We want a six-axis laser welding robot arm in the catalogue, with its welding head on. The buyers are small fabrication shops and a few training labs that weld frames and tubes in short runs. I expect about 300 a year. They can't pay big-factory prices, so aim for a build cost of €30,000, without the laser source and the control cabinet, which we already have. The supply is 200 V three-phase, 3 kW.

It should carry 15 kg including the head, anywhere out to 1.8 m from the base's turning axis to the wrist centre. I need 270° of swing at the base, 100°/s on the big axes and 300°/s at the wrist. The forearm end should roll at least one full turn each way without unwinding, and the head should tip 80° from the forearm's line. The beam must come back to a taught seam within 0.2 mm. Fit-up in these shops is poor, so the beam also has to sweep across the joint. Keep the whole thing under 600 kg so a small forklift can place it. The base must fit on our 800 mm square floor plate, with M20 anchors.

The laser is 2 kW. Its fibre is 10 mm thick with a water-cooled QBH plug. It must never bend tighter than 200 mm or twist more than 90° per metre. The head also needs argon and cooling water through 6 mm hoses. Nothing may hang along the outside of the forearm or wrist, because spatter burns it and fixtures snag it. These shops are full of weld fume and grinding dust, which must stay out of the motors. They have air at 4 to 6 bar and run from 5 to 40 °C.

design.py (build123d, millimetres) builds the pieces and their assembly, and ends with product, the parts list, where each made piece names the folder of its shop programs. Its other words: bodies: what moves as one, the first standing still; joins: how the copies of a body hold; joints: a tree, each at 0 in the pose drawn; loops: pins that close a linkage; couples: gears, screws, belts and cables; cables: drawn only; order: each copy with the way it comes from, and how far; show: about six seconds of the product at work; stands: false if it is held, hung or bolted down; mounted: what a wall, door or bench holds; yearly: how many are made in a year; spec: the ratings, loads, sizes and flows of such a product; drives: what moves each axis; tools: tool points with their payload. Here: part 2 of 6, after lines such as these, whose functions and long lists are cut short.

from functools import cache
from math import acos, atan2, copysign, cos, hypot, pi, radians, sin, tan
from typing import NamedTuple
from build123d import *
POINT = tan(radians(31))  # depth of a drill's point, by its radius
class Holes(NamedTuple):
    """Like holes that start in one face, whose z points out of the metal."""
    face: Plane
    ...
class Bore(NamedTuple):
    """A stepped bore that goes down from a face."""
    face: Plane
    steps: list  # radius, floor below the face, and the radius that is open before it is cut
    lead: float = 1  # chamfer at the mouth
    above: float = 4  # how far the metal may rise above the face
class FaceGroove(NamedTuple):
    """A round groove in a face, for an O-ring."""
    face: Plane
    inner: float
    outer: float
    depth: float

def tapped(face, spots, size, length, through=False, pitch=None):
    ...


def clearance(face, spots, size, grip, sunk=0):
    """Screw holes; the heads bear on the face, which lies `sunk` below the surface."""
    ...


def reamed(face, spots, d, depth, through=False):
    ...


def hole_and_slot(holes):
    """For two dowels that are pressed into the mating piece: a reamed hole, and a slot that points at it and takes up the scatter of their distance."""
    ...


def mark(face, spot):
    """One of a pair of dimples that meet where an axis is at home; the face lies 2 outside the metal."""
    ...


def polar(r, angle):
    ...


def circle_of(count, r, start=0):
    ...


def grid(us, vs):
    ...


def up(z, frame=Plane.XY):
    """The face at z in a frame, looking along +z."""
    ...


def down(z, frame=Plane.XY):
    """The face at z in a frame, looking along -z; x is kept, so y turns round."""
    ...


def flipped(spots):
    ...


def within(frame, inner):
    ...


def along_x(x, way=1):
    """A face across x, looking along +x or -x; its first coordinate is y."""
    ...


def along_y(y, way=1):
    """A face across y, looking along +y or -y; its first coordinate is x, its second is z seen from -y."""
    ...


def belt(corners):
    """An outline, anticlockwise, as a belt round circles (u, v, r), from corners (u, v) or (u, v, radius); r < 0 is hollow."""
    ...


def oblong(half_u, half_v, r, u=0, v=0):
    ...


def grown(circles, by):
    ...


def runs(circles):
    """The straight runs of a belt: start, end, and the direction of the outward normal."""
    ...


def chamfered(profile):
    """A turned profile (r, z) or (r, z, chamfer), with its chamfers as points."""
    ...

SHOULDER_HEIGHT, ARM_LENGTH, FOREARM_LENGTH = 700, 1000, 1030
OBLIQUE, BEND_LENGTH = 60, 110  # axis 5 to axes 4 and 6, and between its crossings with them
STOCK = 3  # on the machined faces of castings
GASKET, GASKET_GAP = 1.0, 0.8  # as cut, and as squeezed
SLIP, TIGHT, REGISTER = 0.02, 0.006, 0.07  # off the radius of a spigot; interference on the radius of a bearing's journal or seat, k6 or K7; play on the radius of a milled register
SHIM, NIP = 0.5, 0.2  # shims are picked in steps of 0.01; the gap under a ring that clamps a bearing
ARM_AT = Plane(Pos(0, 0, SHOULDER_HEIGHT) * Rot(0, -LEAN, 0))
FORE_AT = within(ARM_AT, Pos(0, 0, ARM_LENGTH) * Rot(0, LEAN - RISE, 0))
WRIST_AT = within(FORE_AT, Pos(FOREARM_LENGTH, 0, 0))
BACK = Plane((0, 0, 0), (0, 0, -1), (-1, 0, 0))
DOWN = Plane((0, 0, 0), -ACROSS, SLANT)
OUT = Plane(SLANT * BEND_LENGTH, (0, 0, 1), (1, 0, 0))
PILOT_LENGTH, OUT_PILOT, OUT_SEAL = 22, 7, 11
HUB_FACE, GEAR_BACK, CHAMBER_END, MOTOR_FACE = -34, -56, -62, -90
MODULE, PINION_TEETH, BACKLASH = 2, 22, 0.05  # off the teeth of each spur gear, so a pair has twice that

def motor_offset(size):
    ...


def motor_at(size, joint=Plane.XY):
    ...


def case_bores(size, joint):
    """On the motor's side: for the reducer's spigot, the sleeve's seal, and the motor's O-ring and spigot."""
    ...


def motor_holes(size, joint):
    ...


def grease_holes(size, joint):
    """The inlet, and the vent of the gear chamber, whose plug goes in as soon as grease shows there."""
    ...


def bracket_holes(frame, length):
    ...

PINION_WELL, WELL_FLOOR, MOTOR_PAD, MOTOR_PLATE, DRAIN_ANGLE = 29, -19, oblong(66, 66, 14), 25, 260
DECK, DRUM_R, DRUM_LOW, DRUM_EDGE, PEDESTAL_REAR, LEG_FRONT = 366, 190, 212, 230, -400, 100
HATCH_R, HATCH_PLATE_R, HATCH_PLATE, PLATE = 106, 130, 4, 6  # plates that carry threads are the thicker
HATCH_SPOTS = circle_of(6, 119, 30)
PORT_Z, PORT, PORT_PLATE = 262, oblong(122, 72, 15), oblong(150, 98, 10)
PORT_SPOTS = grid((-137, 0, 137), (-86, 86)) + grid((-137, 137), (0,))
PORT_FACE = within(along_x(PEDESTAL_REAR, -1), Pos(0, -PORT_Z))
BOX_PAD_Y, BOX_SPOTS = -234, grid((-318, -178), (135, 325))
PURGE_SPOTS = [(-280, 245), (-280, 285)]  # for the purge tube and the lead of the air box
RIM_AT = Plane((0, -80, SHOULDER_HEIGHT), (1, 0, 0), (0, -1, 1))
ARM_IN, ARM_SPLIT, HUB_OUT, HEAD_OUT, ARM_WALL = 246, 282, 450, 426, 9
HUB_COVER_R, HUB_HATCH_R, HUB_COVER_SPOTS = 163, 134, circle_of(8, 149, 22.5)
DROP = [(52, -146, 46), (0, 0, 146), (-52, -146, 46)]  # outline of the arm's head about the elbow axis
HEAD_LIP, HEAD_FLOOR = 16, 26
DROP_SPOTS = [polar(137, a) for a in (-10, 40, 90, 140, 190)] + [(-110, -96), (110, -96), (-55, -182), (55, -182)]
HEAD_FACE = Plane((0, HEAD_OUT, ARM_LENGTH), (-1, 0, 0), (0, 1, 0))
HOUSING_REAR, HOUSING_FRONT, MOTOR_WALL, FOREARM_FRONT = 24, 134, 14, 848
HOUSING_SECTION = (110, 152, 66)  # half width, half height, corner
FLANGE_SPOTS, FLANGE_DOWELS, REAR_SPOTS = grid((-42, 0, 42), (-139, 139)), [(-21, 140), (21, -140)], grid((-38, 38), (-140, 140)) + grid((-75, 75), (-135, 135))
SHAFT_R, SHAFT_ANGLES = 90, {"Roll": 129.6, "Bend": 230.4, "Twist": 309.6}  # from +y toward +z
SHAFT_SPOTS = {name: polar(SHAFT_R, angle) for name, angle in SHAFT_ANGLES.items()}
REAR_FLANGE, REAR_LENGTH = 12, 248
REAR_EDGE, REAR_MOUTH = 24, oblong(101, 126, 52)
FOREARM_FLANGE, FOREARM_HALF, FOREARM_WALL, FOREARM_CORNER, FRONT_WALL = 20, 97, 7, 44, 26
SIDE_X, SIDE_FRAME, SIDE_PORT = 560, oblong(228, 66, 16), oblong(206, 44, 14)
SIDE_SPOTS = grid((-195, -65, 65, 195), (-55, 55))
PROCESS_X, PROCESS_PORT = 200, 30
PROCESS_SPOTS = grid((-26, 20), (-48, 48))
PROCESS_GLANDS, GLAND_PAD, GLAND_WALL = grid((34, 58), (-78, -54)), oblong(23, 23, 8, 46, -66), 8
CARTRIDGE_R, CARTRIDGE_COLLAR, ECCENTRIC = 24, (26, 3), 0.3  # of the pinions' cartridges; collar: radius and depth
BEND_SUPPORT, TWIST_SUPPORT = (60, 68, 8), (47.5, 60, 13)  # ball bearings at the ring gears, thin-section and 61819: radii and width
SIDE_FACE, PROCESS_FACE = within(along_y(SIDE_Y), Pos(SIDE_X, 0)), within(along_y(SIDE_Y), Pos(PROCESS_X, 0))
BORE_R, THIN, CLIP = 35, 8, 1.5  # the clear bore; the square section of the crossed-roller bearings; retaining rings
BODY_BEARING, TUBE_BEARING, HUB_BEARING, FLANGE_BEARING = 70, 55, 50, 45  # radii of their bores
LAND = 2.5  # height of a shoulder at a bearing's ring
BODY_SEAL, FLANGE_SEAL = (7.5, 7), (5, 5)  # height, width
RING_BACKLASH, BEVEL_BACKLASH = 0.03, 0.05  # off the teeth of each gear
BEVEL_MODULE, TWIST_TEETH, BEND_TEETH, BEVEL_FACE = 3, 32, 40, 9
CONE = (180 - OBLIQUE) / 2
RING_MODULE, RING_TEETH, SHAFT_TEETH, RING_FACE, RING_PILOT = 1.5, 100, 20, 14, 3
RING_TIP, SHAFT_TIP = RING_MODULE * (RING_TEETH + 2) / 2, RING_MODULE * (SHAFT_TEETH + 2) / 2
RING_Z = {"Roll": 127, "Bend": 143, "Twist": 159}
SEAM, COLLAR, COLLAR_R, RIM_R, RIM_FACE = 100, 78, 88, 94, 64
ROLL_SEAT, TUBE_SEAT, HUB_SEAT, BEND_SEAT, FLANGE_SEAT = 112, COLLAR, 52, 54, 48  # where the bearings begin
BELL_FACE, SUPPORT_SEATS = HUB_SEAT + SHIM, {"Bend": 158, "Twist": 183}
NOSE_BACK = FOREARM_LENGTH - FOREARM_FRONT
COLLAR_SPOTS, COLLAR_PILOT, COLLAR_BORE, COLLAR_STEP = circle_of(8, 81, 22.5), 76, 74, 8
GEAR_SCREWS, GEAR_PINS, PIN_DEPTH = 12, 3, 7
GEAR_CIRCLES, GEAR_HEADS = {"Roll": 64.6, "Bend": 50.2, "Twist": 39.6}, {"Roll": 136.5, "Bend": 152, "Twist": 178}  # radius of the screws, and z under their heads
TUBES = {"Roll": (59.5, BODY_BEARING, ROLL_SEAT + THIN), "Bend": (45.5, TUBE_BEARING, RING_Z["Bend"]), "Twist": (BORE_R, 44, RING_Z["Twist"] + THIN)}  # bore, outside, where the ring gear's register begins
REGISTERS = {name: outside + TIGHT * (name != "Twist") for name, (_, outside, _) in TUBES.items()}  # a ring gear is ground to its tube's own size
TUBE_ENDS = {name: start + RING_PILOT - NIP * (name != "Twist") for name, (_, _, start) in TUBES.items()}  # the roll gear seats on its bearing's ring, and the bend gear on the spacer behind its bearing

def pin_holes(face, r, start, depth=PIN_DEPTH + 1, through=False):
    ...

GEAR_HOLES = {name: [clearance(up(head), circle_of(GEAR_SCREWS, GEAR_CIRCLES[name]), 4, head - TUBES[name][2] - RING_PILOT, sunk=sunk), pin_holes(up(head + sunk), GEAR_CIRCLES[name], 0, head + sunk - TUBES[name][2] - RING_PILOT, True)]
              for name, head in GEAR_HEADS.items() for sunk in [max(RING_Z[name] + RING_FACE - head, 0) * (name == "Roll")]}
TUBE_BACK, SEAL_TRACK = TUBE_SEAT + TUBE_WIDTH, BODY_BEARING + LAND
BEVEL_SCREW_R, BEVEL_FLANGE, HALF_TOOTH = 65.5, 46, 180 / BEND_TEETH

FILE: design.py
def ring_gear_profile(name):
    """The bend gear runs in a ball bearing in the twist gear, and that in one in the forearm; both outer rings find their own place along the axis.
    The twist gear slides over the first by hand, on retaining compound, so that no press acts through its balls."""
    inside, outside, start = TUBES[name]
    front, back, register = RING_Z[name], RING_Z[name] + RING_FACE, REGISTERS[name]
    nose = {"Roll": [(register, start, 0.5), (outside + LAND, start, 0.3), (outside + LAND, front)], "Bend": [(register, start, 0.5)],
            "Twist": [(register, start, 0.5), (BEND_SUPPORT[1] + SLIP, start), (BEND_SUPPORT[1] + SLIP, front, 0.5)]}[name]
    tail = [(inside, back, 0.5)]
    if name in SUPPORT_SEATS:
        (r, _, width), seat, well = BEND_SUPPORT if name == "Bend" else TWIST_SUPPORT, SUPPORT_SEATS[name], GEAR_CIRCLES[name] + 4.3
        tail = [(r + LAND, back), (r + LAND, seat), (r + TIGHT, seat), (r + TIGHT, seat + width, 0.5), (well, seat + width, 0.5), (well, GEAR_HEADS[name]), (inside, GEAR_HEADS[name], 0.5)]
    return [*nose, (RING_TIP, front, 0.5), (RING_TIP, back, 0.5), *tail, (inside, start + RING_PILOT), (register, start + RING_PILOT)]


def bevel_blank(teeth):
    """Radius and z of the toe's foot, the toe's tip and the heel's tip of a bevel gear whose apex is the origin."""
    far = BEVEL_MODULE * teeth / 2 / sin(radians(CONE))
    point = lambda along, high: (along * sin(radians(CONE)) + high * cos(radians(CONE)), along * cos(radians(CONE)) - high * sin(radians(CONE)))
    share = 1 - BEVEL_FACE / far
    return point(far * share, -1.2 * BEVEL_MODULE * share - 0.4), point(far * share, BEVEL_MODULE * share), point(far, BEVEL_MODULE)


TWIST_FOOT, TWIST_TOE, TWIST_HEEL = bevel_blank(TWIST_TEETH)
BEND_FOOT, BEND_TOE, BEND_HEEL = bevel_blank(BEND_TEETH)
TWIST_NOSE = [(BORE_R, TWIST_FOOT[1] + 1.7), (BORE_R + 1, TWIST_FOOT[1]), TWIST_FOOT, TWIST_TOE, TWIST_HEEL]
HUB_JOURNAL = [(TWIST_HEEL[0], HUB_SEAT - 4), (HUB_BEARING + LAND, HUB_SEAT - 4, 0.3), (HUB_BEARING + LAND, HUB_SEAT), (HUB_BEARING + TIGHT, HUB_SEAT), (HUB_BEARING + TIGHT, 64, 0.5)]
TWIST_TUBE = [*TWIST_NOSE, *HUB_JOURNAL, (TUBES["Twist"][1], 64), (TUBES["Twist"][1], TUBE_ENDS["Twist"], 0.5), (BORE_R, TUBE_ENDS["Twist"], 0.5)]
IDLER = [*TWIST_NOSE, *HUB_JOURNAL[:-1], (HUB_BEARING + TIGHT, 64), (TWIST_HEEL[0], 64.5), *[(r, BEND_LENGTH - z, *c) for r, z, *c in TWIST_NOSE[::-1]]]
FLANGE_TUBE_END = 60
FLANGE_GEAR = [*TWIST_NOSE, (TWIST_HEEL[0], FLANGE_SEAT - 4, 0.3), (FLANGE_BEARING + LAND, FLANGE_SEAT - 4), (FLANGE_BEARING + LAND, FLANGE_SEAT - SHIM), (FLANGE_BEARING + TIGHT, FLANGE_SEAT - SHIM),
               (FLANGE_BEARING + TIGHT, FLANGE_TUBE_END, 0.5), (BORE_R, FLANGE_TUBE_END, 0.5)]
BEND_BEVEL = [(50.5, BEND_FOOT[1]), BEND_TOE, BEND_HEEL, (BEND_HEEL[0], BEVEL_FLANGE), (BODY_BEARING + LAND, BEVEL_FLANGE, 0.5), (BODY_BEARING + LAND, BEND_SEAT), (BODY_BEARING + TIGHT, BEND_SEAT, 0.3),
              (BODY_BEARING + TIGHT, HUB_SEAT), (HUB_BEARING + THIN - LAND, HUB_SEAT), (HUB_BEARING + THIN - LAND, BEVEL_FLANGE + 1), (50.5, BEVEL_FLANGE + 1)]
# A guide spans each bevel mesh: it keeps the grease in, and the lines off the teeth. It is two legs, bonded at their mitre, and runs in the hardened and ground bores of both gears.
# Three rings of PTFE and bronze carry it, two on its long leg in the idler and one on the other, so it can neither tip nor slide; each leg has a rotary seal of PTFE
GUIDE_R, GUIDE_BORE, GUIDE_LEGS = BORE_R - 0.25, 31, {"Cable": 39, "Idler": 52.5}
GUIDE_RING, GUIDE_SEAL = (33.45, 4.15), (32.55, 2.15)  # their grooves: radius of the floor, and width
GUIDE_RINGS, GUIDE_SEAL_AT, GUIDE_PLAY, SEAL_SQUEEZE = {"Cable": (28.5,), "Idler": (28.5, 46)}, 34.5, 0.03, 0.3  # where the grooves begin; a ring's play and a seal's squeeze in the bore
MITRE, SECOND_LEG = Plane(Rot(0, -OBLIQUE / 2, 0)), Plane(BACK.location.inverse() * DOWN.location)
RIDGE_R, RIDGE_CUT, RIDGE_LENGTH = 26, 2, 5  # the mitre's inner ridge, on which the fibre lies, is milled off and tumbled
RIDGE_SPOT = (GUIDE_BORE / cos(radians(OBLIQUE / 2)) + RIDGE_CUT - RIDGE_R, 0)


def guide_profile(name):
    return [(GUIDE_BORE, -22), (GUIDE_R, -22), (GUIDE_R, GUIDE_LEGS[name], 0.8), (GUIDE_BORE, GUIDE_LEGS[name], 1.5)]


def guide_grooves(name):
    """Radius from and to, z from and to."""
    return [(GUIDE_R, r, z, z + width) for (r, width), z in [(GUIDE_SEAL, GUIDE_SEAL_AT), *[(GUIDE_RING, z) for z in GUIDE_RINGS[name]]]]


# Roll body and bend body: slices across the bend, each by its top (x, z), its bottom (x, z) and its half width
ROLL_BODY = [((-81, 88), (-81, -88), 88), ((-46, 89), (-76, -88), 88.5), ((-8, 83), (-71, -88), 89), ((33, 64), (-66, -88), 90), ((71, 36), (-60, -89), 91), ((104, 1), (-53, -90), 91)]
ROLL_ROOM = [((-62, 81), (-62, -79), 81), ((-36, 81), (-59.5, -79), 81.5), ((-7, 75), (-57, -79), 82), ((29, 58), (-54, -79), 83), ((63, 33), (-51, -80), 84), ((92, 1), (-48, -80), 83)]
ROLL_RIM = belt([(0, 46), (88, 46), (RIM_R, 50, 3), (RIM_R, RIM_FACE + STOCK), (0, RIM_FACE + STOCK)])
ROLL_BORES = [Bore(up(COLLAR, BACK), [(COLLAR_PILOT, -COLLAR_STEP, 68), (COLLAR_BORE, -22, 68)], 0.5), Bore(up(RIM_FACE, DOWN), [(BODY_BEARING + THIN - TIGHT, BEND_SEAT - RIM_FACE, 70), (BODY_BEARING + THIN - LAND, -22, 70)], 0.5)]
RIM_SPOTS_B = circle_of(12, 87, 15)
# The bend ring and the flange ring stand clear of their castings to clamp their bearings; an O-ring under each, squeezed by a quarter, shuts that gap
RIM_RING, RIM_GROOVE = (160, 2), FaceGroove(up(RIM_FACE, DOWN), 79.5, 82.5, 1.3)
NOSE_RING, NOSE_RING_SEAT = (107, 1.5), (55.1, 0.95)  # bore and cord; radius and depth
ROLL_BODY_HOLES = [tapped(up(COLLAR, BACK), COLLAR_SPOTS, 5, 11.5), tapped(up(RIM_FACE, DOWN), RIM_SPOTS_B, 4, 8.5)]
BEND_RING_END = 74
BEND_RING = [(BODY_BEARING + THIN - LAND, BEND_SEAT + THIN), (BODY_BEARING + THIN - REGISTER, BEND_SEAT + THIN, 0.3), (BODY_BEARING + THIN - REGISTER, RIM_FACE + NIP), (RIM_R, RIM_FACE + NIP, 0.5), (RIM_R, BEND_RING_END, 2),
             (BODY_BEARING + LAND + BODY_SEAL[0], BEND_RING_END, 0.5), (BODY_BEARING + LAND + BODY_SEAL[0], BEND_RING_END - BODY_SEAL[1]), (BODY_BEARING + THIN - LAND, BEND_RING_END - BODY_SEAL[1])]
BEND_RING_HOLES = clearance(up(RIM_FACE + 5), RIM_SPOTS_B, 4, 5 - NIP, sunk=5)
BEND_RING_MARK = mark(along_x(-RIM_R - 2, -1), (0, -68.5))
BEND_SHOULDER, NOSE_FACE, NOSE_R = 75.5, 54, 63
BEND_BODY = [((47, 68), (-83.5, -7), 75), ((49.5, 66), (-61, -35), 71), ((52, 64.5), (-29, -54), 67), ((54.5, 63.5), (12, -63), 64.5), ((57, 63), (57, -63), 63)]  # from the second crossing
BEND_SPIGOT = belt([(0, HUB_SEAT - STOCK), (73, HUB_SEAT - STOCK), (76.5, 62), (77, BEND_SHOULDER + 2), (70, BEND_SHOULDER + 6), (0, BEND_SHOULDER + 6)])
# The seal of axis 5 runs on a hardened wear ring, whose length is ground so that the bend bevel clamps the bearing against it
WEAR_RING = [(BODY_BEARING - 2 * TIGHT, BEND_SEAT + THIN, 0.3), (SEAL_TRACK, BEND_SEAT + THIN, 0.8), (SEAL_TRACK, BEND_SHOULDER, 0.3), (BODY_BEARING - 2 * TIGHT, BEND_SHOULDER, 0.5)]
BEND_BORES = [Bore(down(HUB_SEAT, DOWN), [(HUB_BEARING + THIN - TIGHT, -THIN - SHIM, 50), (HUB_BEARING + THIN - LAND, -THIN - 5, 50)], 0.5),
              Bore(up(NOSE_FACE, OUT), [(NOSE_RING_SEAT[0], -NOSE_RING_SEAT[1], 45)], 0.2),
              Bore(up(NOSE_FACE - NOSE_RING_SEAT[1], OUT), [(FLANGE_BEARING + THIN - TIGHT, FLANGE_SEAT - NOSE_FACE + NOSE_RING_SEAT[1], 45), (FLANGE_BEARING + THIN - LAND, -13, 45)], 0.3, 0)]
FLANGE_RING_SPOTS = circle_of(8, 58, 22.5)
BEND_BODY_HOLES = [tapped(down(HUB_SEAT, DOWN), circle_of(8, BEVEL_SCREW_R), 4, 11.5), tapped(up(NOSE_FACE, OUT), FLANGE_RING_SPOTS, 3, 7.5)]
BEND_DRAIN = Holes(within(OUT, along_y(-68, -1)), [(0, 20)], 9, 22, True, (10, 1, 22))  # the wrist's outlet
BEND_MARK = mark(within(DOWN, along_x(-78, -1)), (0, -78))
FLANGE_RING_END, FLANGE_FACE, FLANGE_SPIGOT = 74, 102, 50
FLANGE_RING = [(FLANGE_BEARING + THIN + SLIP, NOSE_FACE + NIP, 0.3), (NOSE_R, NOSE_FACE + NIP, 0.5), (NOSE_R, FLANGE_RING_END, 1), (FLANGE_BEARING + LAND + FLANGE_SEAL[0], FLANGE_RING_END, 0.3),
               (FLANGE_BEARING + LAND + FLANGE_SEAL[0], FLANGE_RING_END - FLANGE_SEAL[1]), (FLANGE_BEARING + THIN - LAND, FLANGE_RING_END - FLANGE_SEAL[1]),
               (FLANGE_BEARING + THIN - LAND, FLANGE_SEAT + THIN), (FLANGE_BEARING + THIN + SLIP, FLANGE_SEAT + THIN)]
FLANGE_RING_HOLES = clearance(up(NOSE_FACE + 14), FLANGE_RING_SPOTS, 3, 14 - NIP, sunk=6)
FLANGE_RING_MARK, FLANGE_MARK = mark(along_y(-NOSE_R - 2, -1), (0, 69)), mark(along_y(-61, -1), (0, 82))
TOOL_FLANGE = [(FLANGE_BEARING + SLIP, FLANGE_SEAT + THIN, 0.3), (FLANGE_BEARING + LAND, FLANGE_SEAT + THIN, 0.5), (FLANGE_BEARING + LAND, FLANGE_RING_END + 1.5), (59, FLANGE_RING_END + 1.5, 1), (59, 90, 1),
               (FLANGE_SPIGOT, 90), (FLANGE_SPIGOT, FLANGE_FACE, 1), (BORE_R, FLANGE_FACE, 1), (BORE_R, FLANGE_TUBE_END + NIP), (FLANGE_BEARING + SLIP, FLANGE_TUBE_END + NIP)]
FLANGE_CIRCLE, FLANGE_START = 40, 15
FLANGE_GEAR_HOLES = [tapped(up(FLANGE_TUBE_END), circle_of(GEAR_SCREWS, FLANGE_CIRCLE, FLANGE_START), 4, 7.5), pin_holes(up(FLANGE_TUBE_END), FLANGE_CIRCLE, FLANGE_START)]
TOOL_SPOTS, TOOL_DOWEL = circle_of(6, 42.5), [polar(43, 90)]  # tool face: 70 H7 bore, 100 h7 spigot, 6 x M6 on 85, dowel 6
TOOL_FLANGE_HOLES = [clearance(up(FLANGE_TUBE_END + 24), FLANGE_GEAR_HOLES[0].spots, 4, 24 - NIP, sunk=18), tapped(up(FLANGE_FACE), TOOL_SPOTS, 6, 12), reamed(up(FLANGE_FACE), TOOL_DOWEL, 6, 8),
                     pin_holes(up(FLANGE_FACE), FLANGE_CIRCLE, FLANGE_START, FLANGE_FACE - FLANGE_TUBE_END - NIP, True)]

# Wrist drives: a 60 frame servo on a planetary gearhead, a tube with a keyed clamping coupling at each end, and a pinion shaft in an eccentric cartridge.
# The rear coupling is clamped on the bench; the front one is joined and clamped through the side port, where the cartridge is turned too
GEARHEAD_RATIO, GEARHEAD_LENGTH, GEARHEAD_SHAFT, GEARHEAD_REACH = 12, 82, 7, 35
WRIST_STACK, WRIST_BRAKE, WRIST_ENCODER, WRIST_HALF = 112, 40, 34, 30
GEARHEAD_KEY = (5, 5, 25)  # DIN 6885 A
GEARHEAD_X = HOUSING_FRONT - MOTOR_WALL
TUBE_R, TUBE_FROM, PIN_D = 11, GEARHEAD_X + GEARHEAD_REACH + 4, 6
SHAFT_BEARING, NEEDLE_BEARING = (8.5, 20, 12), (12.5, 18.5, 17)  # 6203-2RS, and RNA 4904 on the hardened shaft: radii and width
RACEWAY, NEEDLE_PLAY = 0.003, 0.009  # over the needle bearing's radius: the neck is ground to k5, and the rollers' F6 closes to this in its tight seat
REAR_SEAT, NEEDLE_SEAT, CARTRIDGE_END, SHAFT_TAIL = -80, -18, -85, -113  # from the forearm's front face
# The gearhead alone locates each shaft. The forearm grows more with heat than the shaft does, so the ball bearing's outer ring slides in a G7 seat
SEAT_PLAY, SHAFT_FLOAT = 0.01, 0.5  # on the seat's radius, and from the ring to the seat's floor
TAIL = down(SHAFT_TAIL + GEARHEAD_REACH)  # the shaft's tail is a copy of the gearhead's
TUBE_TO, TUBE_WALL = FOREARM_FRONT + SHAFT_TAIL - 4, 3
SHAFT_TURNS = {"Roll": -3.5, "Bend": -6.5, "Twist": -7.5}  # in teeth: the front couplings' screws look at the side port
COUPLING_R, COUPLING_PIN, SLIT = 20, 20, 2.5
COUPLING = [(GEARHEAD_SHAFT, -30, 1), (COUPLING_R, -30, 0.5), (COUPLING_R, 28, 0.5), (TUBE_R + SLIP, 28, 0.5), (TUBE_R + SLIP, 0), (GEARHEAD_SHAFT, 0)]
CLAMP_SPOTS = grid((-15,), (22, 9, -7))
CLAMP_HOLES, CLAMP_THREADS = clearance(along_y(6), CLAMP_SPOTS, 5, 6, sunk=12), tapped(along_y(0), CLAMP_SPOTS, 5, 16, True)
CARTRIDGE = [(17, CARTRIDGE_END), (CARTRIDGE_R - SLIP, CARTRIDGE_END, 1), (CARTRIDGE_R - SLIP, -CARTRIDGE_COLLAR[1]), (CARTRIDGE_COLLAR[0], -CARTRIDGE_COLLAR[1]), (CARTRIDGE_COLLAR[0], -NIP, 0.5), (17, -NIP)]
CARTRIDGE_BORES = [Bore(up(-NIP, Plane((0, -ECCENTRIC, 0))), [(NEEDLE_BEARING[1] - TIGHT, NEEDLE_SEAT + NIP, 16)], 0.5, 1),
                   Bore(down(CARTRIDGE_END, Plane((0, -ECCENTRIC, 0))), [(SHAFT_BEARING[1] + SEAT_PLAY, CARTRIDGE_END - REAR_SEAT - SHAFT_BEARING[2] - SHAFT_FLOAT, 16)], 0.5, 1)]
CARTRIDGE_SLOT = (6, 4)  # for a hook spanner: width and depth
CARTRIDGE_RING, CARTRIDGE_GROOVE = (44, 2), (CARTRIDGE_R - SLIP, 22.4, -23.5, -20.85)  # its O-ring, which never passes the set screw's hole; radius from and to, z from and to


def pinion_span(name):
    """Where a pinion shaft's teeth lie, from the forearm's front face."""
    return NOSE_BACK - RING_Z[name] - RING_FACE - 0.5, NOSE_BACK - RING_Z[name] + 0.5


def pinion_shaft_profile(name):
    """The neck keeps its 25 from the teeth through the needle bearing: 130 MPa of bending at the roll's peak, with no step."""
    start, end = pinion_span(name)
    tail, journal, neck, shoulder = GEARHEAD_SHAFT - SLIP, SHAFT_BEARING[0] + TIGHT, NEEDLE_BEARING[0] + RACEWAY, REAR_SEAT + SHAFT_BEARING[2]
    return [(0, SHAFT_TAIL), (tail, SHAFT_TAIL, 1), (tail, REAR_SEAT - 2), (journal, REAR_SEAT - 2, 0.5), (journal, shoulder), (neck, shoulder, 1), (neck, start), (SHAFT_TIP, start, 0.5), (SHAFT_TIP, end, 0.5), (0, end)]


def shaft_at(name, x, turn=0):
    """On a wrist shaft: z runs forward along it, x points away from the forearm's axis."""
    return within(along_x(x), Pos(*SHAFT_SPOTS[name]) * Rot(0, 0, SHAFT_ANGLES[name] + turn))


# Gas, cooling water and the scanner's lead cross all three wrist axes in one hollow rotary union with a slip ring. A carrier under the twist gear's screws holds its shaft.
# That gear turns by roll, bend and twist together, as the head does, so the lines between union and head are not wound up, however far the wrist turns
CARRIER_R, CARRIER_BORE, CARRIER_FLANGE, CARRIER_PILOT, CARRIER_END = 30, 27, 4, 6, 291  # in the frame BACK
CARRIER_SEAT, CARRIER_RIM, CARRIER_SPOT_FACE = GEAR_HEADS["Twist"] + CARRIER_FLANGE, 43.5, 0.5
UNION_CARRIER = [(CARRIER_BORE, GEAR_HEADS["Twist"] - CARRIER_PILOT, 4), (BORE_R - REGISTER, GEAR_HEADS["Twist"] - CARRIER_PILOT, 1), (BORE_R - REGISTER, GEAR_HEADS["Twist"]), (CARRIER_RIM, GEAR_HEADS["Twist"], 0.5),
                 (CARRIER_RIM, CARRIER_SEAT, 0.3), (CARRIER_R, CARRIER_SEAT, 1), (CARRIER_R, CARRIER_END, 0.5), (CARRIER_BORE, CARRIER_END, 1)]
CARRIER_HOLES = [clearance(up(CARRIER_SEAT), holes.spots, 4, CARRIER_FLANGE) for holes in GEAR_HOLES["Twist"]]  # for the gear's screws, and over its pins
# The union's frame lies on the carrier's end: z runs forward, and x toward the side port, through which it goes in and its two screws are driven
UNION = along_x(FOREARM_LENGTH - CARRIER_END)
UNION_R, UNION_BORE, UNION_JOURNAL, UNION_HUB, UNION_COLLAR, UNION_LENGTH, UNION_SCREWS = 40, 15, 25, 22, 5, 130, (6, 16)
UNION_BOLTS = clearance(along_y(CARRIER_SPOT_FACE - CARRIER_R, -1), [(0, CARRIER_END - z) for z in UNION_SCREWS], 4, CARRIER_R - CARRIER_BORE, sunk=CARRIER_SPOT_FACE)
UNION_THREADS = tapped(along_x(CARRIER_BORE), [(0, z) for z in UNION_SCREWS], 4, CARRIER_BORE - UNION_BORE + 0.5, True)
INLET_R, INLET_ANGLES = 32, {"Gas": 45, "Scanner": -45, "Feed": 15, "Return": -15}
OUTLET_R, OUTLET_ANGLES = 21, {"Gas": 225, "Scanner": 135, "Feed": 45, "Return": 315}
UNION_INLETS = {name: down(-UNION_COLLAR - UNION_LENGTH, Plane((*polar(INLET_R, angle), 0))) for name, angle in INLET_ANGLES.items()}
UNION_OUTLETS = {name: up(UNION_HUB, Plane((*polar(OUTLET_R, angle), 0))) for name, angle in OUTLET_ANGLES.items()}
PUSH_IN, SCANNER_PLUG = (4.5, 5, 10), (8, 32)  # a hose's port: radius and height of its collar, and depth below the face; the lead's plugs: thread and length
# The union's housing floats on its own bearings. A pin, bonded into the forearm's front wall with retaining compound, keeps it from turning by a rubber bush in its arm
TORQUE_SPOT, TORQUE_PIN, TORQUE_HEAD = (-73, 0), (6, 120), (10, 4)  # ISO 2341 A 12 x 120: radius and length of shank and head
TORQUE_BUSH, TORQUE_ARM_AT, BUSH_SQUEEZE = (9, 10), -8, 0.15  # radius and length; where the arm begins
TORQUE_HOLE = reamed(along_x(FOREARM_FRONT), [TORQUE_SPOT], 2 * TORQUE_PIN[0], FRONT_WALL, True)




def pin_seats(face, spots):
    """Each block is doweled to the next."""
    return reamed(face, spots, 4, 7)


def ports(face, spots):
    return tapped(face, spots, 5, 6.5)._replace(depth=8)


TOOL_AT = within(WRIST_AT, Pos(OUT.origin + Vector(FLANGE_FACE, 0, 0)))
GRIP_DROP, GRIP_LENGTH, GRIP_HALF, GRIP_HIGH, MIRROR_AT, ADAPTER, EDGE_BREAK = 30, 283, 25, 29, 372, 12, 3
GRIP = Plane(Pos(0, 0, 6) * Rot(0, GRIP_DROP, 0))  # in the tool's frame
GRIP_AT = within(TOOL_AT, GRIP)
HEAD_AT = within(TOOL_AT, Pos(GRIP.from_local_coords((MIRROR_AT, 0, 0))))  # origin in the mirror
ADAPTER_PROFILE = [(17, -4, 1), (BORE_R - SLIP, -4, 0.5), (BORE_R - SLIP, 0), (FLANGE_SPIGOT, 0, 0.5), (FLANGE_SPIGOT, ADAPTER, 1), (17, ADAPTER, 1)]
GRIP_SPOTS, GRIP_DOWELS = grid((13, -22), (-19, 19)), grid((-4.5,), (-20.5, 20.5))  # up, across
ADAPTER_HOLES = [clearance(up(ADAPTER - 6.5), [TOOL_SPOTS[k] for k in (1, 2, 4, 5)], 6, ADAPTER - 6.5, sunk=6.5), clearance(down(2), GRIP_SPOTS, 5, ADAPTER - 2, sunk=6), reamed(down(0), flipped(TOOL_DOWEL), 6, 8),
                 hole_and_slot(pin_seats(up(ADAPTER), GRIP_DOWELS))]
GRIP_REAR = Plane(GRIP.location.inverse() * Plane((ADAPTER, 0, 0), (0, 0, 1), (-1, 0, 0)).location)  # in the grip's frame
GRIP_SIDE = belt([(GRIP_REAR.origin.X + (z - GRIP_REAR.origin.Z) * -tan(radians(GRIP_DROP)), z) for z in (GRIP_HIGH, -GRIP_HIGH)] + [(GRIP_LENGTH, -GRIP_HIGH), (GRIP_LENGTH, GRIP_HIGH)])
GRIP_POCKET, GRIP_FLOOR, LENS_R = oblong(71, 20, 7.5, 192), 25, 12.5
GRIP_END_SPOTS, RAIL_SPOTS, LEAD_Z, GAS_Z = grid((-20, 20), (-13, 20)), grid((114, 273), (-16.5, 16.5)), 21, -20
GRIP_HOLES = [tapped(GRIP_REAR, GRIP_SPOTS, 5, 11.5), tapped(down(-GRIP_HIGH), RAIL_SPOTS, 4, 8), tapped(along_x(GRIP_LENGTH), GRIP_END_SPOTS, 5, 13),
              Holes(along_x(GRIP_LENGTH), [(0, LEAD_Z)], 5, 20, True), tapped(along_x(GRIP_LENGTH), [(0, GAS_Z)], 5, 20, True), reamed(along_x(GRIP_LENGTH), [(0, 0)], 2 * LENS_R, 20, True)]
COLLIMATOR_LOCK = tapped(along_y(GRIP_HALF), [(GRIP_LENGTH - 10, 0)], 5, GRIP_HALF - LENS_R + 1, True)
GRIP_BORE, END_DOWEL = Holes(along_x(125), [(0, 0)], 32, 140, True), [(-19.5, 3.5)]  # the collimator is the second dowel of that joint

GRIP_PINS = [pin_seats(GRIP_REAR, flipped(GRIP_DOWELS)), pin_seats(along_x(GRIP_LENGTH), END_DOWEL)]
# Strain relief: fibre, hoses and lead pass a slit rubber insert in the grip's bore. A clamp, sunk in the underside, is screwed home and its saddle squeezes it by 1.2,
# so the balancer's pull and the wrist's twist end there, short of the plug and the barbs
INSERT_X, INSERT_LENGTH, LINE_HOLES = 92, 28, {"Fibre": (10, (0, 0)), "Gas": (6, polar(10, 235)), "Scanner": (4, polar(10, 90)), "Feed": (6, polar(10, 0)), "Return": (6, polar(10, 305))}
LINE_CLAMP_AT, LINE_CLAMP, LINE_JAW = Plane((INSERT_X, 0, -GRIP_HIGH)), oblong(12, 21, 5.5), oblong(12, 11, 5.5)
LINE_FLANGE, LINE_HEIGHT, LINE_PLAY, LINE_SPOTS = 7, 17, 0.1, grid((0,), (-16, 16))
LINE_SADDLE = (0, GRIP_HIGH + 1.2)
LINE_BOLTS, LINE_THREADS = clearance(down(4), LINE_SPOTS, 4, LINE_FLANGE - 4, sunk=4), tapped(down(LINE_FLANGE, LINE_CLAMP_AT), LINE_SPOTS, 4, 9)
GRIP_PORT, TIE_HOLE = ports(along_y(-GRIP_HALF, -1), [(85, 4)]), tapped(along_y(-GRIP_HALF, -1), [(136, -20)], 3, 5.5, True)
RAIL = belt([(108, 0), (108, -14), (118, -22), (226, -22), (229, -17, 6), (240, -17, 6), (243, -24), (GRIP_LENGTH, -21), (GRIP_LENGTH, 0)])  # along the grip, below it
RAIL_HALF, RAIL_DEPTH, RAIL_POCKET, TRIGGER_SPOT = 22, 12, oblong(86, 12, 7.5, 212), (258, -14)  # the pocket is open to the front, for the water hoses
RAIL_HOLES, RAIL_PORT = clearance(down(-9), RAIL_SPOTS, 4, 9, sunk=16), ports(along_y(-RAIL_HALF, -1), [(132, -11)])
INLET = Plane(Rot(0, GRIP_DROP, 0) * along_x(GRIP_LENGTH - MIRROR_AT, -1).location)  # the grip's face on the elbow block
SADDLE = Plane((16 * cos(radians(30)), 0, 16 * sin(radians(30))), (0, 1, 0), (cos(radians(30)), 0, sin(radians(30))))  # the motor housing's face on it
GALVO_AT = Plane(Rot(0, 7, 0))
BLOCK_LOW, BARREL_LOW, DRAWER_LOW, GAS_X = -42, -110, -142, -37
GAS_RING, WINDOW_RING = (8, 1.5), (27, 2)  # O-rings: bore and cord
GAS_SEAT = (11, 1.2)  # squeezes its ring by 20%: diameter and depth


def side_view(frame, u, v):
    point = frame.from_local_coords((u, v, 0))
    return (point.X, point.Z)


ELBOW_BLOCK = belt([side_view(INLET, 0, -GRIP_HIGH), side_view(INLET, 0, GRIP_HIGH + 21), (-70, -16, 24), (-54, BLOCK_LOW), (side_view(SADDLE, 0, -54)[0], BLOCK_LOW), side_view(SADDLE, 0, -54), side_view(SADDLE, 0, 60)])
HOOD = belt([side_view(SADDLE, 0, 60), side_view(SADDLE, 0, -54), (48, side_view(SADDLE, 0, -54)[1]), (73, 153, 16), (-5, 169, 10)])
BLOCK_HALF, HOOD_HALF, BARREL, DRAWER = 27, 25, oblong(48, 26, 5, -4), oblong(47, 27, 5, -5)
BARREL_SPOTS, DRAWER_SPOTS, HOOD_SPOTS, HOOD_DOWELS = [(-42, -17), (-42, 17), (26, 0)], grid((-30, 32), (-19, 19)), grid((-11, 11), (-32,)), grid((-20, 20), (44,))
# The beam meets the mirror at 60 degrees, so that is twice as long as the beam's way of 20 is wide
MIRROR, MIRROR_ROOM, MIRROR_DEPTH = oblong(11, 20, 9), oblong(13, 23, 10), 19
BARREL_DOWELS, BLOCK_DOWELS, ELBOW_GRIP, COLLIMATOR_NOSE = grid((-20,), (-19, 19)), [(38, -8), (-47, 8)], 48, 55
ELBOW_BLOCK_BOLTS = clearance(down(-ELBOW_GRIP, INLET), GRIP_END_SPOTS, 5, ELBOW_GRIP, sunk=98)  # driven from the front, before the hood goes on
# Cooling water, 2 l/min, runs through the fibre's plug and then through the elbow block, under the collimator's seat
WATER_PORTS = Holes(INLET, grid((-6.5, 6.5), (35,)), 4.2, 43, thread=(5, 0.8, 7))
WATER_CROSS = Holes(along_y(BLOCK_HALF), flipped([side_view(Plane(Rot(0, GRIP_DROP, 0) * along_y(0, -1).location), GRIP_LENGTH - MIRROR_AT + 40, -35)]), 4.2, BLOCK_HALF + 8, thread=(5, 0.8, 13.5))
ELBOW_PORT = ports(along_y(-BLOCK_HALF, -1), [side_view(up(-10, INLET), 0, 24)])
ELBOW_BLOCK_PINS = [pin_seats(SADDLE, HOOD_DOWELS), pin_seats(INLET, flipped(END_DOWEL)), pin_seats(down(BLOCK_LOW), BARREL_DOWELS)]
# The hole for the scanner's lead is sealed with silicone once that is in
ELBOW_BLOCK_HOLES = [ELBOW_BLOCK_BOLTS, Holes(INLET, [(0, 0)], 2 * LENS_R, COLLIMATOR_NOSE, sink=(2 * LENS_R, 0)), Holes(INLET, [(0, 0)], 20, 86), Holes(INLET, [(0, -LEAD_Z)], 7, 82),
                     Holes(up(-GAS_SEAT[1], INLET), [(0, -GAS_Z)], 7, 59, sink=GAS_SEAT), tapped(down(BLOCK_LOW), BARREL_SPOTS, 4, 11.5), Holes(down(BLOCK_LOW), [(0, 0)], 22, 34),
                     Holes(down(BLOCK_LOW + GAS_SEAT[1]), [(GAS_X, 0)], 7, 41, sink=GAS_SEAT),
                     Holes(up(60, GALVO_AT), [(0, 0)], 26, 80, sink=(26, 0)), tapped(SADDLE, HOOD_SPOTS, 4, 10)]
GALVO_R, GALVO_FROM, GALVO_TO = 11, 62, 132
HOOD_HOLES = [Holes(down(-5, GALVO_AT), [(0, 0)], 30, GALVO_FROM + 3, sink=(30, 0)), reamed(down(GALVO_FROM - 2, GALVO_AT), [(0, 0)], 2 * GALVO_R, GALVO_TO - GALVO_FROM + 3),
              clearance(up(12, SADDLE), HOOD_SPOTS, 4, 12, sunk=32), hole_and_slot(pin_seats(down(0, SADDLE), flipped(HOOD_DOWELS))),
              tapped(along_y(HOOD_HALF), flipped([side_view(within(GALVO_AT, along_y(0, -1)), 0, z) for z in (78, 112)]), 5, HOOD_HALF - GALVO_R + 1, True),
              ports(along_y(-HOOD_HALF, -1), [side_view(up(10, SADDLE), 0, v) for v in (26, -9)])]
LENS_CELL, WINDOW_CELL, LIP = 20, 8, 2  # The lens lies 186 above the nozzle's tip, so its focus is 14 beyond; the nozzle's thread and lock nut set that by 4 each way
# The protective window lies in a drawer, which two screws hold; the lens sits on a lip above it, locked by a set screw
SLOT_R, SLOT_TOP, TRAY_HEIGHT, TRAY_FRONT, TRAY_HALF, TRAY_PLATE = 18, BARREL_LOW + 10, 9.9, -26, 28, 5
SLOT = [(-SLOT_R, -40, 0), (SLOT_R, -40, 0), (0, 0, SLOT_R)]
TRAY = [(-TRAY_HALF, TRAY_FRONT - TRAY_PLATE, 0), (TRAY_HALF, TRAY_FRONT - TRAY_PLATE, 0), (TRAY_HALF, TRAY_FRONT, 0), (SLOT_R - 0.1, TRAY_FRONT + 2.6, -2.6), (0, 0, SLOT_R - 0.1), (0.1 - SLOT_R, TRAY_FRONT + 2.6, -2.6), (-TRAY_HALF, TRAY_FRONT, 0)]
# The drawer's ring is stretched by 3% into a groove in its underside, and comes out with it. It rides onto the window block, and over the beam's way, on ramps of 30 degrees
WINDOW_GROOVE, RAMP, TRAY_EDGE = FaceGroove(down(SLOT_TOP - TRAY_HEIGHT), 13.9, 16.4, 1.5), 0.8, 0.5
RAMP_RUN, BEAM_R = RAMP / tan(radians(30)), 10
TRAY_SPOTS = grid((-23.5, 23.5), (SLOT_TOP - 5,))
TRAY_HOLES = [Holes(up(SLOT_TOP), [(0, 0)], 2 * LENS_R, WINDOW_CELL, sink=(2 * LENS_R, 0)), Holes(up(SLOT_TOP), [(0, 0)], 21, TRAY_HEIGHT, True), clearance(along_y(TRAY_FRONT - TRAY_PLATE, -1), TRAY_SPOTS, 3, TRAY_PLATE)]
LENS_LOCK = tapped(along_y(-TRAY_FRONT), [(0, -SLOT_TOP - LIP - LENS_CELL / 2)], 5, -TRAY_FRONT - LENS_R + 1, True)
BARREL_HOLES = [clearance(down(BLOCK_LOW - 20), BARREL_SPOTS, 4, 20, sunk=BLOCK_LOW - BARREL_LOW - 20), Holes(up(BLOCK_LOW), [(0, 0)], 2 * LENS_R, BLOCK_LOW - SLOT_TOP - LIP, sink=(2 * LENS_R, 0)),
                Holes(down(BARREL_LOW), [(0, 0)], 22, BLOCK_LOW - BARREL_LOW, True), Holes(down(BARREL_LOW + GAS_SEAT[1]), [(GAS_X, 0)], 7, BLOCK_LOW - BARREL_LOW - GAS_SEAT[1], True, sink=GAS_SEAT),
                tapped(down(BARREL_LOW), DRAWER_SPOTS, 4, 11.5), pin_seats(down(BARREL_LOW), flipped(BLOCK_DOWELS)), hole_and_slot(pin_seats(up(BLOCK_LOW), BARREL_DOWELS)), tapped(along_y(TRAY_FRONT, -1), TRAY_SPOTS, 3, 6), LENS_LOCK]
DRAWER_HOLES = [clearance(down(BARREL_LOW - 20), DRAWER_SPOTS, 4, 20, sunk=BARREL_LOW - DRAWER_LOW - 20), Holes(down(DRAWER_LOW), [(0, 0)], 28.5, 21, thread=(30, 1.5, 16), sink=(28.5, 0)),
                Holes(down(DRAWER_LOW), [(0, 0)], 2 * BEAM_R, BARREL_LOW - DRAWER_LOW, True), hole_and_slot(pin_seats(up(BARREL_LOW), BLOCK_DOWELS)),
                ports(along_y(-BLOCK_HALF, -1), [(-43, -118), (-43, -135), (-19, -126)])]
GAS_DROP = Holes(up(BARREL_LOW), [(GAS_X, 0)], 5, 8)
GAS_CROSS = Holes(along_x(DRAWER[2][0] - DRAWER[2][2], -1), [(0, 6.5 - BARREL_LOW)], 4.2, 44, thread=(5, 0.8, 13.5))  # leads the gas in under the window; a set screw shuts its mouth
COLLAR_LENGTH, NUT_LENGTH, NOZZLE_LENGTH = 26, 20, 86  # the collar is knurled
NUT_RECESS = (15, 5)  # radius and depth: it takes the nozzle's shoulder as the nozzle is screwed in
HEAD_COLLAR = [(8, 12, 0.5), (15, 12, 1.2), (15, 0), (28, 0, 1), (28, -COLLAR_LENGTH, 2), (11.25, -COLLAR_LENGTH), (11.25, -1), (8, -1)][::-1]
COLLAR_THREAD, NUT_THREAD = Holes(down(-COLLAR_LENGTH), [(0, 0)], 22.5, 25, thread=(24, 1.5, 20), sink=(22.5, 0)), tapped(up(0), [(0, 0)], 24, NUT_LENGTH - NUT_RECESS[1], True, 1.5)
COLLAR_RELIEF, NOZZLE_RELIEF = (15, 13.9, 0, 3.15), (12, 10.9, 0, 3.15)
NOZZLE_NUT = [(11.25, 0), (11.25, -NUT_THREAD.depth), (NUT_RECESS[0], -NUT_THREAD.depth), (NUT_RECESS[0], -NUT_LENGTH, 0.3), (20, -NUT_LENGTH), (24, -NUT_LENGTH + 5), (24, 0, 1)]
NUT_FLATS = 21.5
NOZZLE = [(8, 36, 0.5), (8, -NOZZLE_LENGTH), (14.5, -NOZZLE_LENGTH, 1), (14.5, 0, 0.5), (12, 0), (12, 36, 1.2)]
NOTCH = belt([(-18, -NOZZLE_LENGTH - 11), (18, -NOZZLE_LENGTH - 11), (0, -NOZZLE_LENGTH + 19, 3)])

# ---------------------------------------------------------------- air box and connector plate: z out of the wall that they hang on

BOX_AT = Plane((-248, BOX_PAD_Y, 262), (1, 0, 0), (0, -1, 0))
BOX_HALF, BOX_HIGH, BOX_DEPTH, SHEET, BEND_R, BOX_FLANGE = 102, 152, 152, 1.5, 1.5, 28
BOX_WALL_HALF, BOX_FLANGE_HALF = BOX_HALF - 2 * SHEET - BEND_R - 0.4, BOX_HIGH - SHEET - BEND_R - 3
LID_SPOTS = grid((-88, 88), (15,))  # up, out
GAUGE_SPOTS, GAUGE_R = [(0, 48), (42, 48)], 14
BOX_BOLTS = clearance(up(SHEET), [(x - BOX_AT.origin.X, z - BOX_AT.origin.Z) for x, z in BOX_SPOTS], 8, SHEET)
AIR_UNITS = {"Purge regulator": (-40, 112), "Running regulator": (40, 112), "Purge valve": (40, -20), "Pressure switch": (0, -100)}
UNIT_SPOTS = [(-12, 0), (12, 0)]
UNIT_HOLES = clearance(down(0), [(u + du, -v - dv) for u, v in AIR_UNITS.values() for du, dv in UNIT_SPOTS], 4, SHEET)
BOX_OUTLETS = Holes(up(SHEET), [(x - BOX_AT.origin.X, z - BOX_AT.origin.Z) for x, z in PURGE_SPOTS], 24, SHEET, True)
BOX_INLET = Holes(along_y(-BOX_HIGH, -1), [(48, 30)], 16.4, SHEET, True)
CLINCH_D, LID_GAP = 6.4, 0.2

PLATE_AT = up(GASKET_GAP, PORT_FACE)
PLUG_SPOTS, PLUG_CUTOUT, PLUG_SCREWS = [(-98, 0), (-30, 0)], oblong(17.5, 56, 3), grid((-16, 16), (-65, 65))  # size 24B bulkhead housings, with room for their hoods' levers
# The encoder board hangs behind a lid of its own, so its cell is changed while the plate and the harness stay in place
BOARD_SPOT, BOARD, BOARD_SPOTS, BOARD_THICKNESS, STANDOFF = (62, 18), oblong(45, 40, 2), grid((-40, 40), (-35, 35)), 1.6, 10
CELL_LID, CELL_WINDOW, CELL_LID_SPOTS = oblong(62, 57, 7), oblong(48, 43, 6), grid((-55, 55), (-50, 50))
CELL_LID_AT = within(PLATE_AT, Pos(*BOARD_SPOT, PLATE + GASKET_GAP))
CELL_LID_BOLTS, CELL_LID_THREADS = clearance(up(PLATE), CELL_LID_SPOTS, 5, PLATE), tapped(up(PLATE), BOARD_SPOTS, 3, PLATE, True)
ENCODER_SOCKETS, TRUNK_SOCKET, SOCKET_HEIGHT = grid((-22, 0, 22), (32, 21)), (-20, -4), 9  # on the board
CELL_SPOT, CELL_HOLES = (0, -24), [(-23.25, 6), (23.25, -6)]  # the holder for an AA cell on the board, and its two fixing holes
EARTH_SPOT, PLATE_BRACKET = (-64, -50), down(0)
PLATE_BOLTS = clearance(up(PLATE), PORT_SPOTS, 6, PLATE)
PLATE_HOLES = [tapped(up(PLATE), [(u + du, v + dv) for u, v in PLUG_SPOTS for du, dv in PLUG_SCREWS], 4, PLATE, True),
               tapped(up(PLATE), [(BOARD_SPOT[0] + u, BOARD_SPOT[1] + v) for u, v in CELL_LID_SPOTS], 5, PLATE, True), tapped(up(PLATE), [EARTH_SPOT], 5, PLATE, True), bracket_holes(PLATE_BRACKET, PLATE)]
HATCH_BOLTS = clearance(up(HATCH_PLATE), HATCH_SPOTS, 6, HATCH_PLATE)
PROCESS_BOLTS = clearance(up(PLATE), PROCESS_SPOTS, 6, PLATE)
PROCESS_THREADS = tapped(up(REAR_LENGTH), PROCESS_GLANDS, 16, GLAND_WALL, True, 1.5)
PLATE_WINDOWS = [[(u + du, v + dv, r) for du, dv, r in window] for (u, v), window in zip([*PLUG_SPOTS, BOARD_SPOT], (PLUG_CUTOUT, PLUG_CUTOUT, CELL_WINDOW))]

# Gaskets of the pressurised rooms: outline, window, screw holes and their size
GASKETS = {"Port": (PORT_PLATE, PORT, PORT_SPOTS, 6), "Hatch": ([(0, 0, HATCH_PLATE_R)], [(0, 0, HATCH_R)], HATCH_SPOTS, 6),
           "Shoulder": ([(0, 0, HUB_COVER_R - 1)], [(0, 0, HUB_HATCH_R)], HUB_COVER_SPOTS, 6), "Elbow": (grown(DROP, -0.5), grown(DROP, -HEAD_LIP), DROP_SPOTS, 6),
           "Rear": (oblong(HOUSING_SECTION[0] - 1.5, HOUSING_SECTION[1] - 0.5, HOUSING_SECTION[2]), REAR_MOUTH, REAR_SPOTS, 6),
           "Side": (grown(SIDE_FRAME, -0.5), SIDE_PORT, SIDE_SPOTS, 6), "Process": (oblong(35, 59, 9, -3), [(0, 0, PROCESS_PORT)], PROCESS_SPOTS, 6),
           "Cell": (CELL_LID, CELL_WINDOW, CELL_LID_SPOTS, 5)}
RIM_GASKET = 18

# Where the covers lie
DOME_AT, HATCH_AT = up(GASKET_GAP, RIM_AT), down(DRUM_LOW - GASKET_GAP)
HUB_COVER_AT, ELBOW_COVER_AT = within(ARM_AT, along_y(HUB_OUT + GASKET_GAP)), within(ARM_AT, up(GASKET_GAP, HEAD_FACE))
REAR_AT, SIDE_AT, PROCESS_AT = (within(FORE_AT, up(GASKET_GAP, face)) for face in (along_x(HOUSING_REAR, -1), SIDE_FACE, PROCESS_FACE))
NOSE_AT, NOZZLE_AT = within(FORE_AT, Pos(FOREARM_FRONT, 0, 0)), up(DRAWER_LOW - COLLAR_LENGTH - NUT_LENGTH, HEAD_AT)

# ---------------------------------------------------------------- sketches and features that many pieces share


def loop(circles, frame=Plane.XY):
    edges, lines = [], runs(circles)
    at = lambda u, v: frame.from_local_coords((u, v, 0))
    for (u, v, r), (_, start, before), (end, onward, after) in zip(circles, lines[-1:] + lines, lines):
        if abs(r) > 1e-6:
            turn = (after - before) % (2 * pi) if r > 0 else -((before - after) % (2 * pi))
            edges.append(Edge.make_three_point_arc(at(*start), at(u + r * cos(before + turn / 2), v + r * sin(before + turn / 2)), at(*end)))
        edges.append(Edge.make_line(at(*end), at(*onward)))
    return Wire(edges)


def outline(circles, frame=Plane.XY):
    return Face(loop(circles, frame))


def section(profile):
    """The half section of a turned piece, to be revolved about z."""
    return Face(Wire.make_polygon([(r, 0, z) for r, z in chamfered(profile)]))


def spun(circles, frame=Plane.XY):
    """A cast round body from its half section."""
    return Solid.revolve(outline(circles, Plane.XZ), 360, Axis.Z).moved(frame.location)


def prism(circles, start, end, frame=Plane.XY):
    return Solid.extrude(outline(circles, frame.offset(start)), frame.z_dir * (end - start))


def drafted(circles, levels, frame=Plane.XY):
    """An outline carried through levels (z, how far it grows)."""
    return Solid.make_loft([loop(grown(circles, by), frame.offset(z)) for z, by in levels], ruled=True)


def rod(r, start, end, frame=Plane.XY, at=(0, 0), end_r=None):
    base = within(frame, Pos(*at, start))
    return Solid.make_cylinder(r, end - start, base) if end_r is None else Solid.make_cone(r, end_r, end - start, base)


def block(xs, ys, zs):
    return Solid.make_box(xs[1] - xs[0], ys[1] - ys[0], zs[1] - zs[0], Plane((xs[0], ys[0], zs[0])))


def smooth_loop(points, frame):
    return Wire([Edge.make_spline([frame.from_local_coords((u, v, 0)) for u, v in points], periodic=True, parameters=list(range(len(points) + 1)))])


def hole_cutter(holes):
    r, flat = holes.d / 2, holes.through or holes.sink and not holes.sink[1]
    profile = [(0, 0), (r, 0), (r, -holes.depth - 0.01 * holes.through), (0, -holes.depth - 0.01 * holes.through - (0 if flat else r * POINT))]
    if holes.reamed and holes.d > 13 and not holes.through:  # a large reamer leaves a step above the drill's cone
        profile[2:] = [(r, 0.5 - holes.depth), (r - 0.25, 0.5 - holes.depth), (r - 0.25, -holes.depth), (0, -holes.depth - (r - 0.25) * POINT)]
    if holes.thread:
        size, _, length = holes.thread
        profile[1:2] = [(size / 2, 0), (size / 2, -length), (r, -length)]
        profile = [(0, 0), (size / 2, 0), (size / 2, -length - 0.01), (0, -length - 0.01)] if holes.through else profile
    if holes.sink and holes.sink[1]:
        profile[0:1] = [(0, holes.sink[1] + 0.01), (holes.sink[0] / 2, holes.sink[1] + 0.01), (holes.sink[0] / 2, 0)]
    return Solid.revolve(section(profile), 360, Axis.Z)


def drill(*patterns):
    """Feature: cuts patterns of holes into the part that is being built."""
    cutters = [hole_cutter(holes) for holes in patterns]
    cut(*[cutter.moved(holes.face.location * Pos(*spot)) for holes, cutter in zip(patterns, cutters) for spot in holes.spots],
        *[prism(holes.slot, -holes.depth, 0, holes.face) for holes in patterns if holes.slot])


def bore(*bores):
    """Feature: cuts stepped bores, each with its lead-in."""
    cutters = []
    for face, steps, lead, above in bores:
        mouth = steps[0][0]
        profile, z = [(0, above), (mouth + lead + above, above)], -lead
        for r, floor, _ in steps:
            profile, z = profile + [(r, z), (r, floor)], floor
        cutters.append(Solid.revolve(section(profile + [(0, z)]), 360, Axis.Z).moved(face.location))
    cut(*cutters)


def face_groove(face, inner, outer, depth):
    """Feature: a round groove in a face."""
    add(Solid.revolve(section([(inner, -depth), (outer, -depth), (outer, 0), (inner, 0)]), 360, Axis.Z).moved(face.location), mode=Mode.SUBTRACT)


def cut(*solids):
    """Feature: takes solids away."""
    add(list(solids), mode=Mode.SUBTRACT)


def groove(r_from, r_to, start, end):
    """Feature: a turned groove."""
    revolve(section([(r_from, start), (r_to, start), (r_to, end), (r_from, end)]), Axis.Z, mode=Mode.SUBTRACT)


def flank(module, teeth, backlash, foot, top):
    """Half of the gap between two involute teeth, whose middle lies on +x: radius and angle, from the foot to the top."""
    pitch, pressure = module * teeth / 2, radians(20)
    base = pitch * cos(pressure)
    involute = lambda r: tan(acos(min(base / r, 1))) - acos(min(base / r, 1))
    start = max(base, pitch - foot)
    points = [(r, (pi * module / 2 + backlash) / 2 / pitch + involute(r) - involute(pitch)) for r in (start + (pitch + top - start) * (k / 5) ** 1.3 for k in range(6))]
    return ([(pitch - foot, points[0][1])] if start > pitch - foot else []) + points


def gap_wire(points):
    """Both flanks and the root, from points (x, y) of one flank."""
    sides = [[(x, way * y, 0) for x, y in points] for way in (1, -1)]
    return Wire([Edge.make_spline(sides[0]), Edge.make_line(sides[0][-1], sides[1][-1]), Edge.make_spline(sides[1][::-1]), Edge.make_line(sides[1][0], sides[0][0])])


def spur_teeth(module, teeth, start, end, backlash=BACKLASH):
    """Feature: hobbed teeth, with a gap on +x."""
    gap = Face(gap_wire([(r * cos(a), r * sin(a)) for r, a in flank(module, teeth, backlash, 1.25 * module, 1.2 * module)]))
    with PolarLocations(0, teeth):
        add(Solid.extrude(gap.moved(Pos(0, 0, start)), (0, 0, end - start)), mode=Mode.SUBTRACT)


def bevel_flank(teeth):
    """One flank of a straight bevel gear's gap at the heel, from root to tip, as points in space; the apex is the origin, the gap lies on +x."""
    cone, radius = radians(CONE), BEVEL_MODULE * teeth / 2
    points = [(r * cos(a) - radius / cos(cone), r * sin(a)) for r, a in flank(BEVEL_MODULE, teeth / cos(cone), BEVEL_BACKLASH, 1.2 * BEVEL_MODULE, 1.1 * BEVEL_MODULE)]
    return [Vector(radius + high * cos(cone), y, radius / tan(cone) - high * sin(cone)) for high, y in points]


def bevel_teeth(teeth, frame=Plane.XY):
    """Feature: straight bevel teeth, with a gap on the frame's +x."""
    points = bevel_flank(teeth)
    reach = (BEVEL_MODULE * (teeth / 2 + 0.5) + 0.05) / points[0].X
    wires = []
    for share in (0.97 - BEVEL_FACE / points[0].length, reach):
        left, right = ([Vector(p.X, way * p.Y, p.Z) * share for p in points] for way in (1, -1))
        wires.append(Wire([Edge.make_three_point_arc(left[0], left[3], left[-1]), Edge.make_line(left[-1], right[-1]), Edge.make_three_point_arc(right[-1], right[3], right[0]), Edge.make_line(right[0], left[0])]))
    with Locations(*[frame.location * Rot(0, 0, 360 * k / teeth) for k in range(teeth)]):
        add(Solid.make_loft(wires, ruled=True), mode=Mode.SUBTRACT)


def keyway(shaft_r, key, start, end):
    """Feature: a hub's keyway on +x, to DIN 6885."""
    cut(block((0, keyway_depth(shaft_r, key)), (-key[0] / 2, key[0] / 2), (start, end)))


def keyway_depth(shaft_r, key):
    return shaft_r + key[1] / 2 - 0.2

# ---------------------------------------------------------------- castings: each has a skin with its stock, a room that cores form, and machined features


def gear_case(size, joint):
    """The wall round a centre gear, with the motor's pad, and the room in it."""
    r, pinion = MODULE * (size.gear_teeth + 2) / 2 + 5, (motor_offset(size), 0)
    wall = [spun(belt(chamfered([(0, CHAMBER_END - 14), (r + 9, CHAMBER_END - 14, 5), (r + 11, -38, 4), (size.pilot_r + 10, -35, 2.5), (size.pilot_r + 12, -15), (0, -15)])), joint),
            prism(MOTOR_PAD, -STOCK, MOTOR_PLATE, motor_at(size, joint)), rod(PINION_WELL + 12, 10, 72, motor_at(size, joint))]
    room = [spun(belt(chamfered([(0, CHAMBER_END + 2), (r, CHAMBER_END + 2, 3), (r, -PILOT_LENGTH - 4), (size.pilot_r - STOCK, -PILOT_LENGTH + 1), (size.pilot_r - STOCK, 10), (0, 10)])), joint),
            rod(size.sleeve_r - 1, CHAMBER_END - 20, CHAMBER_END + 5, joint), rod(PINION_WELL, MOTOR_FACE - 8, WELL_FLOOR, joint, pinion)]
    return wall, room


def machine_gear_case(size, joint):
    """Feature: the motor's face and spigot, the reducer's spigot, the seal's seat."""
    cut(prism(grown(MOTOR_PAD, 0.5), -STOCK - 1, 0, motor_at(size, joint)))
    bore(*case_bores(size, joint))
    drill(motor_holes(size, joint), grease_holes(size, joint))
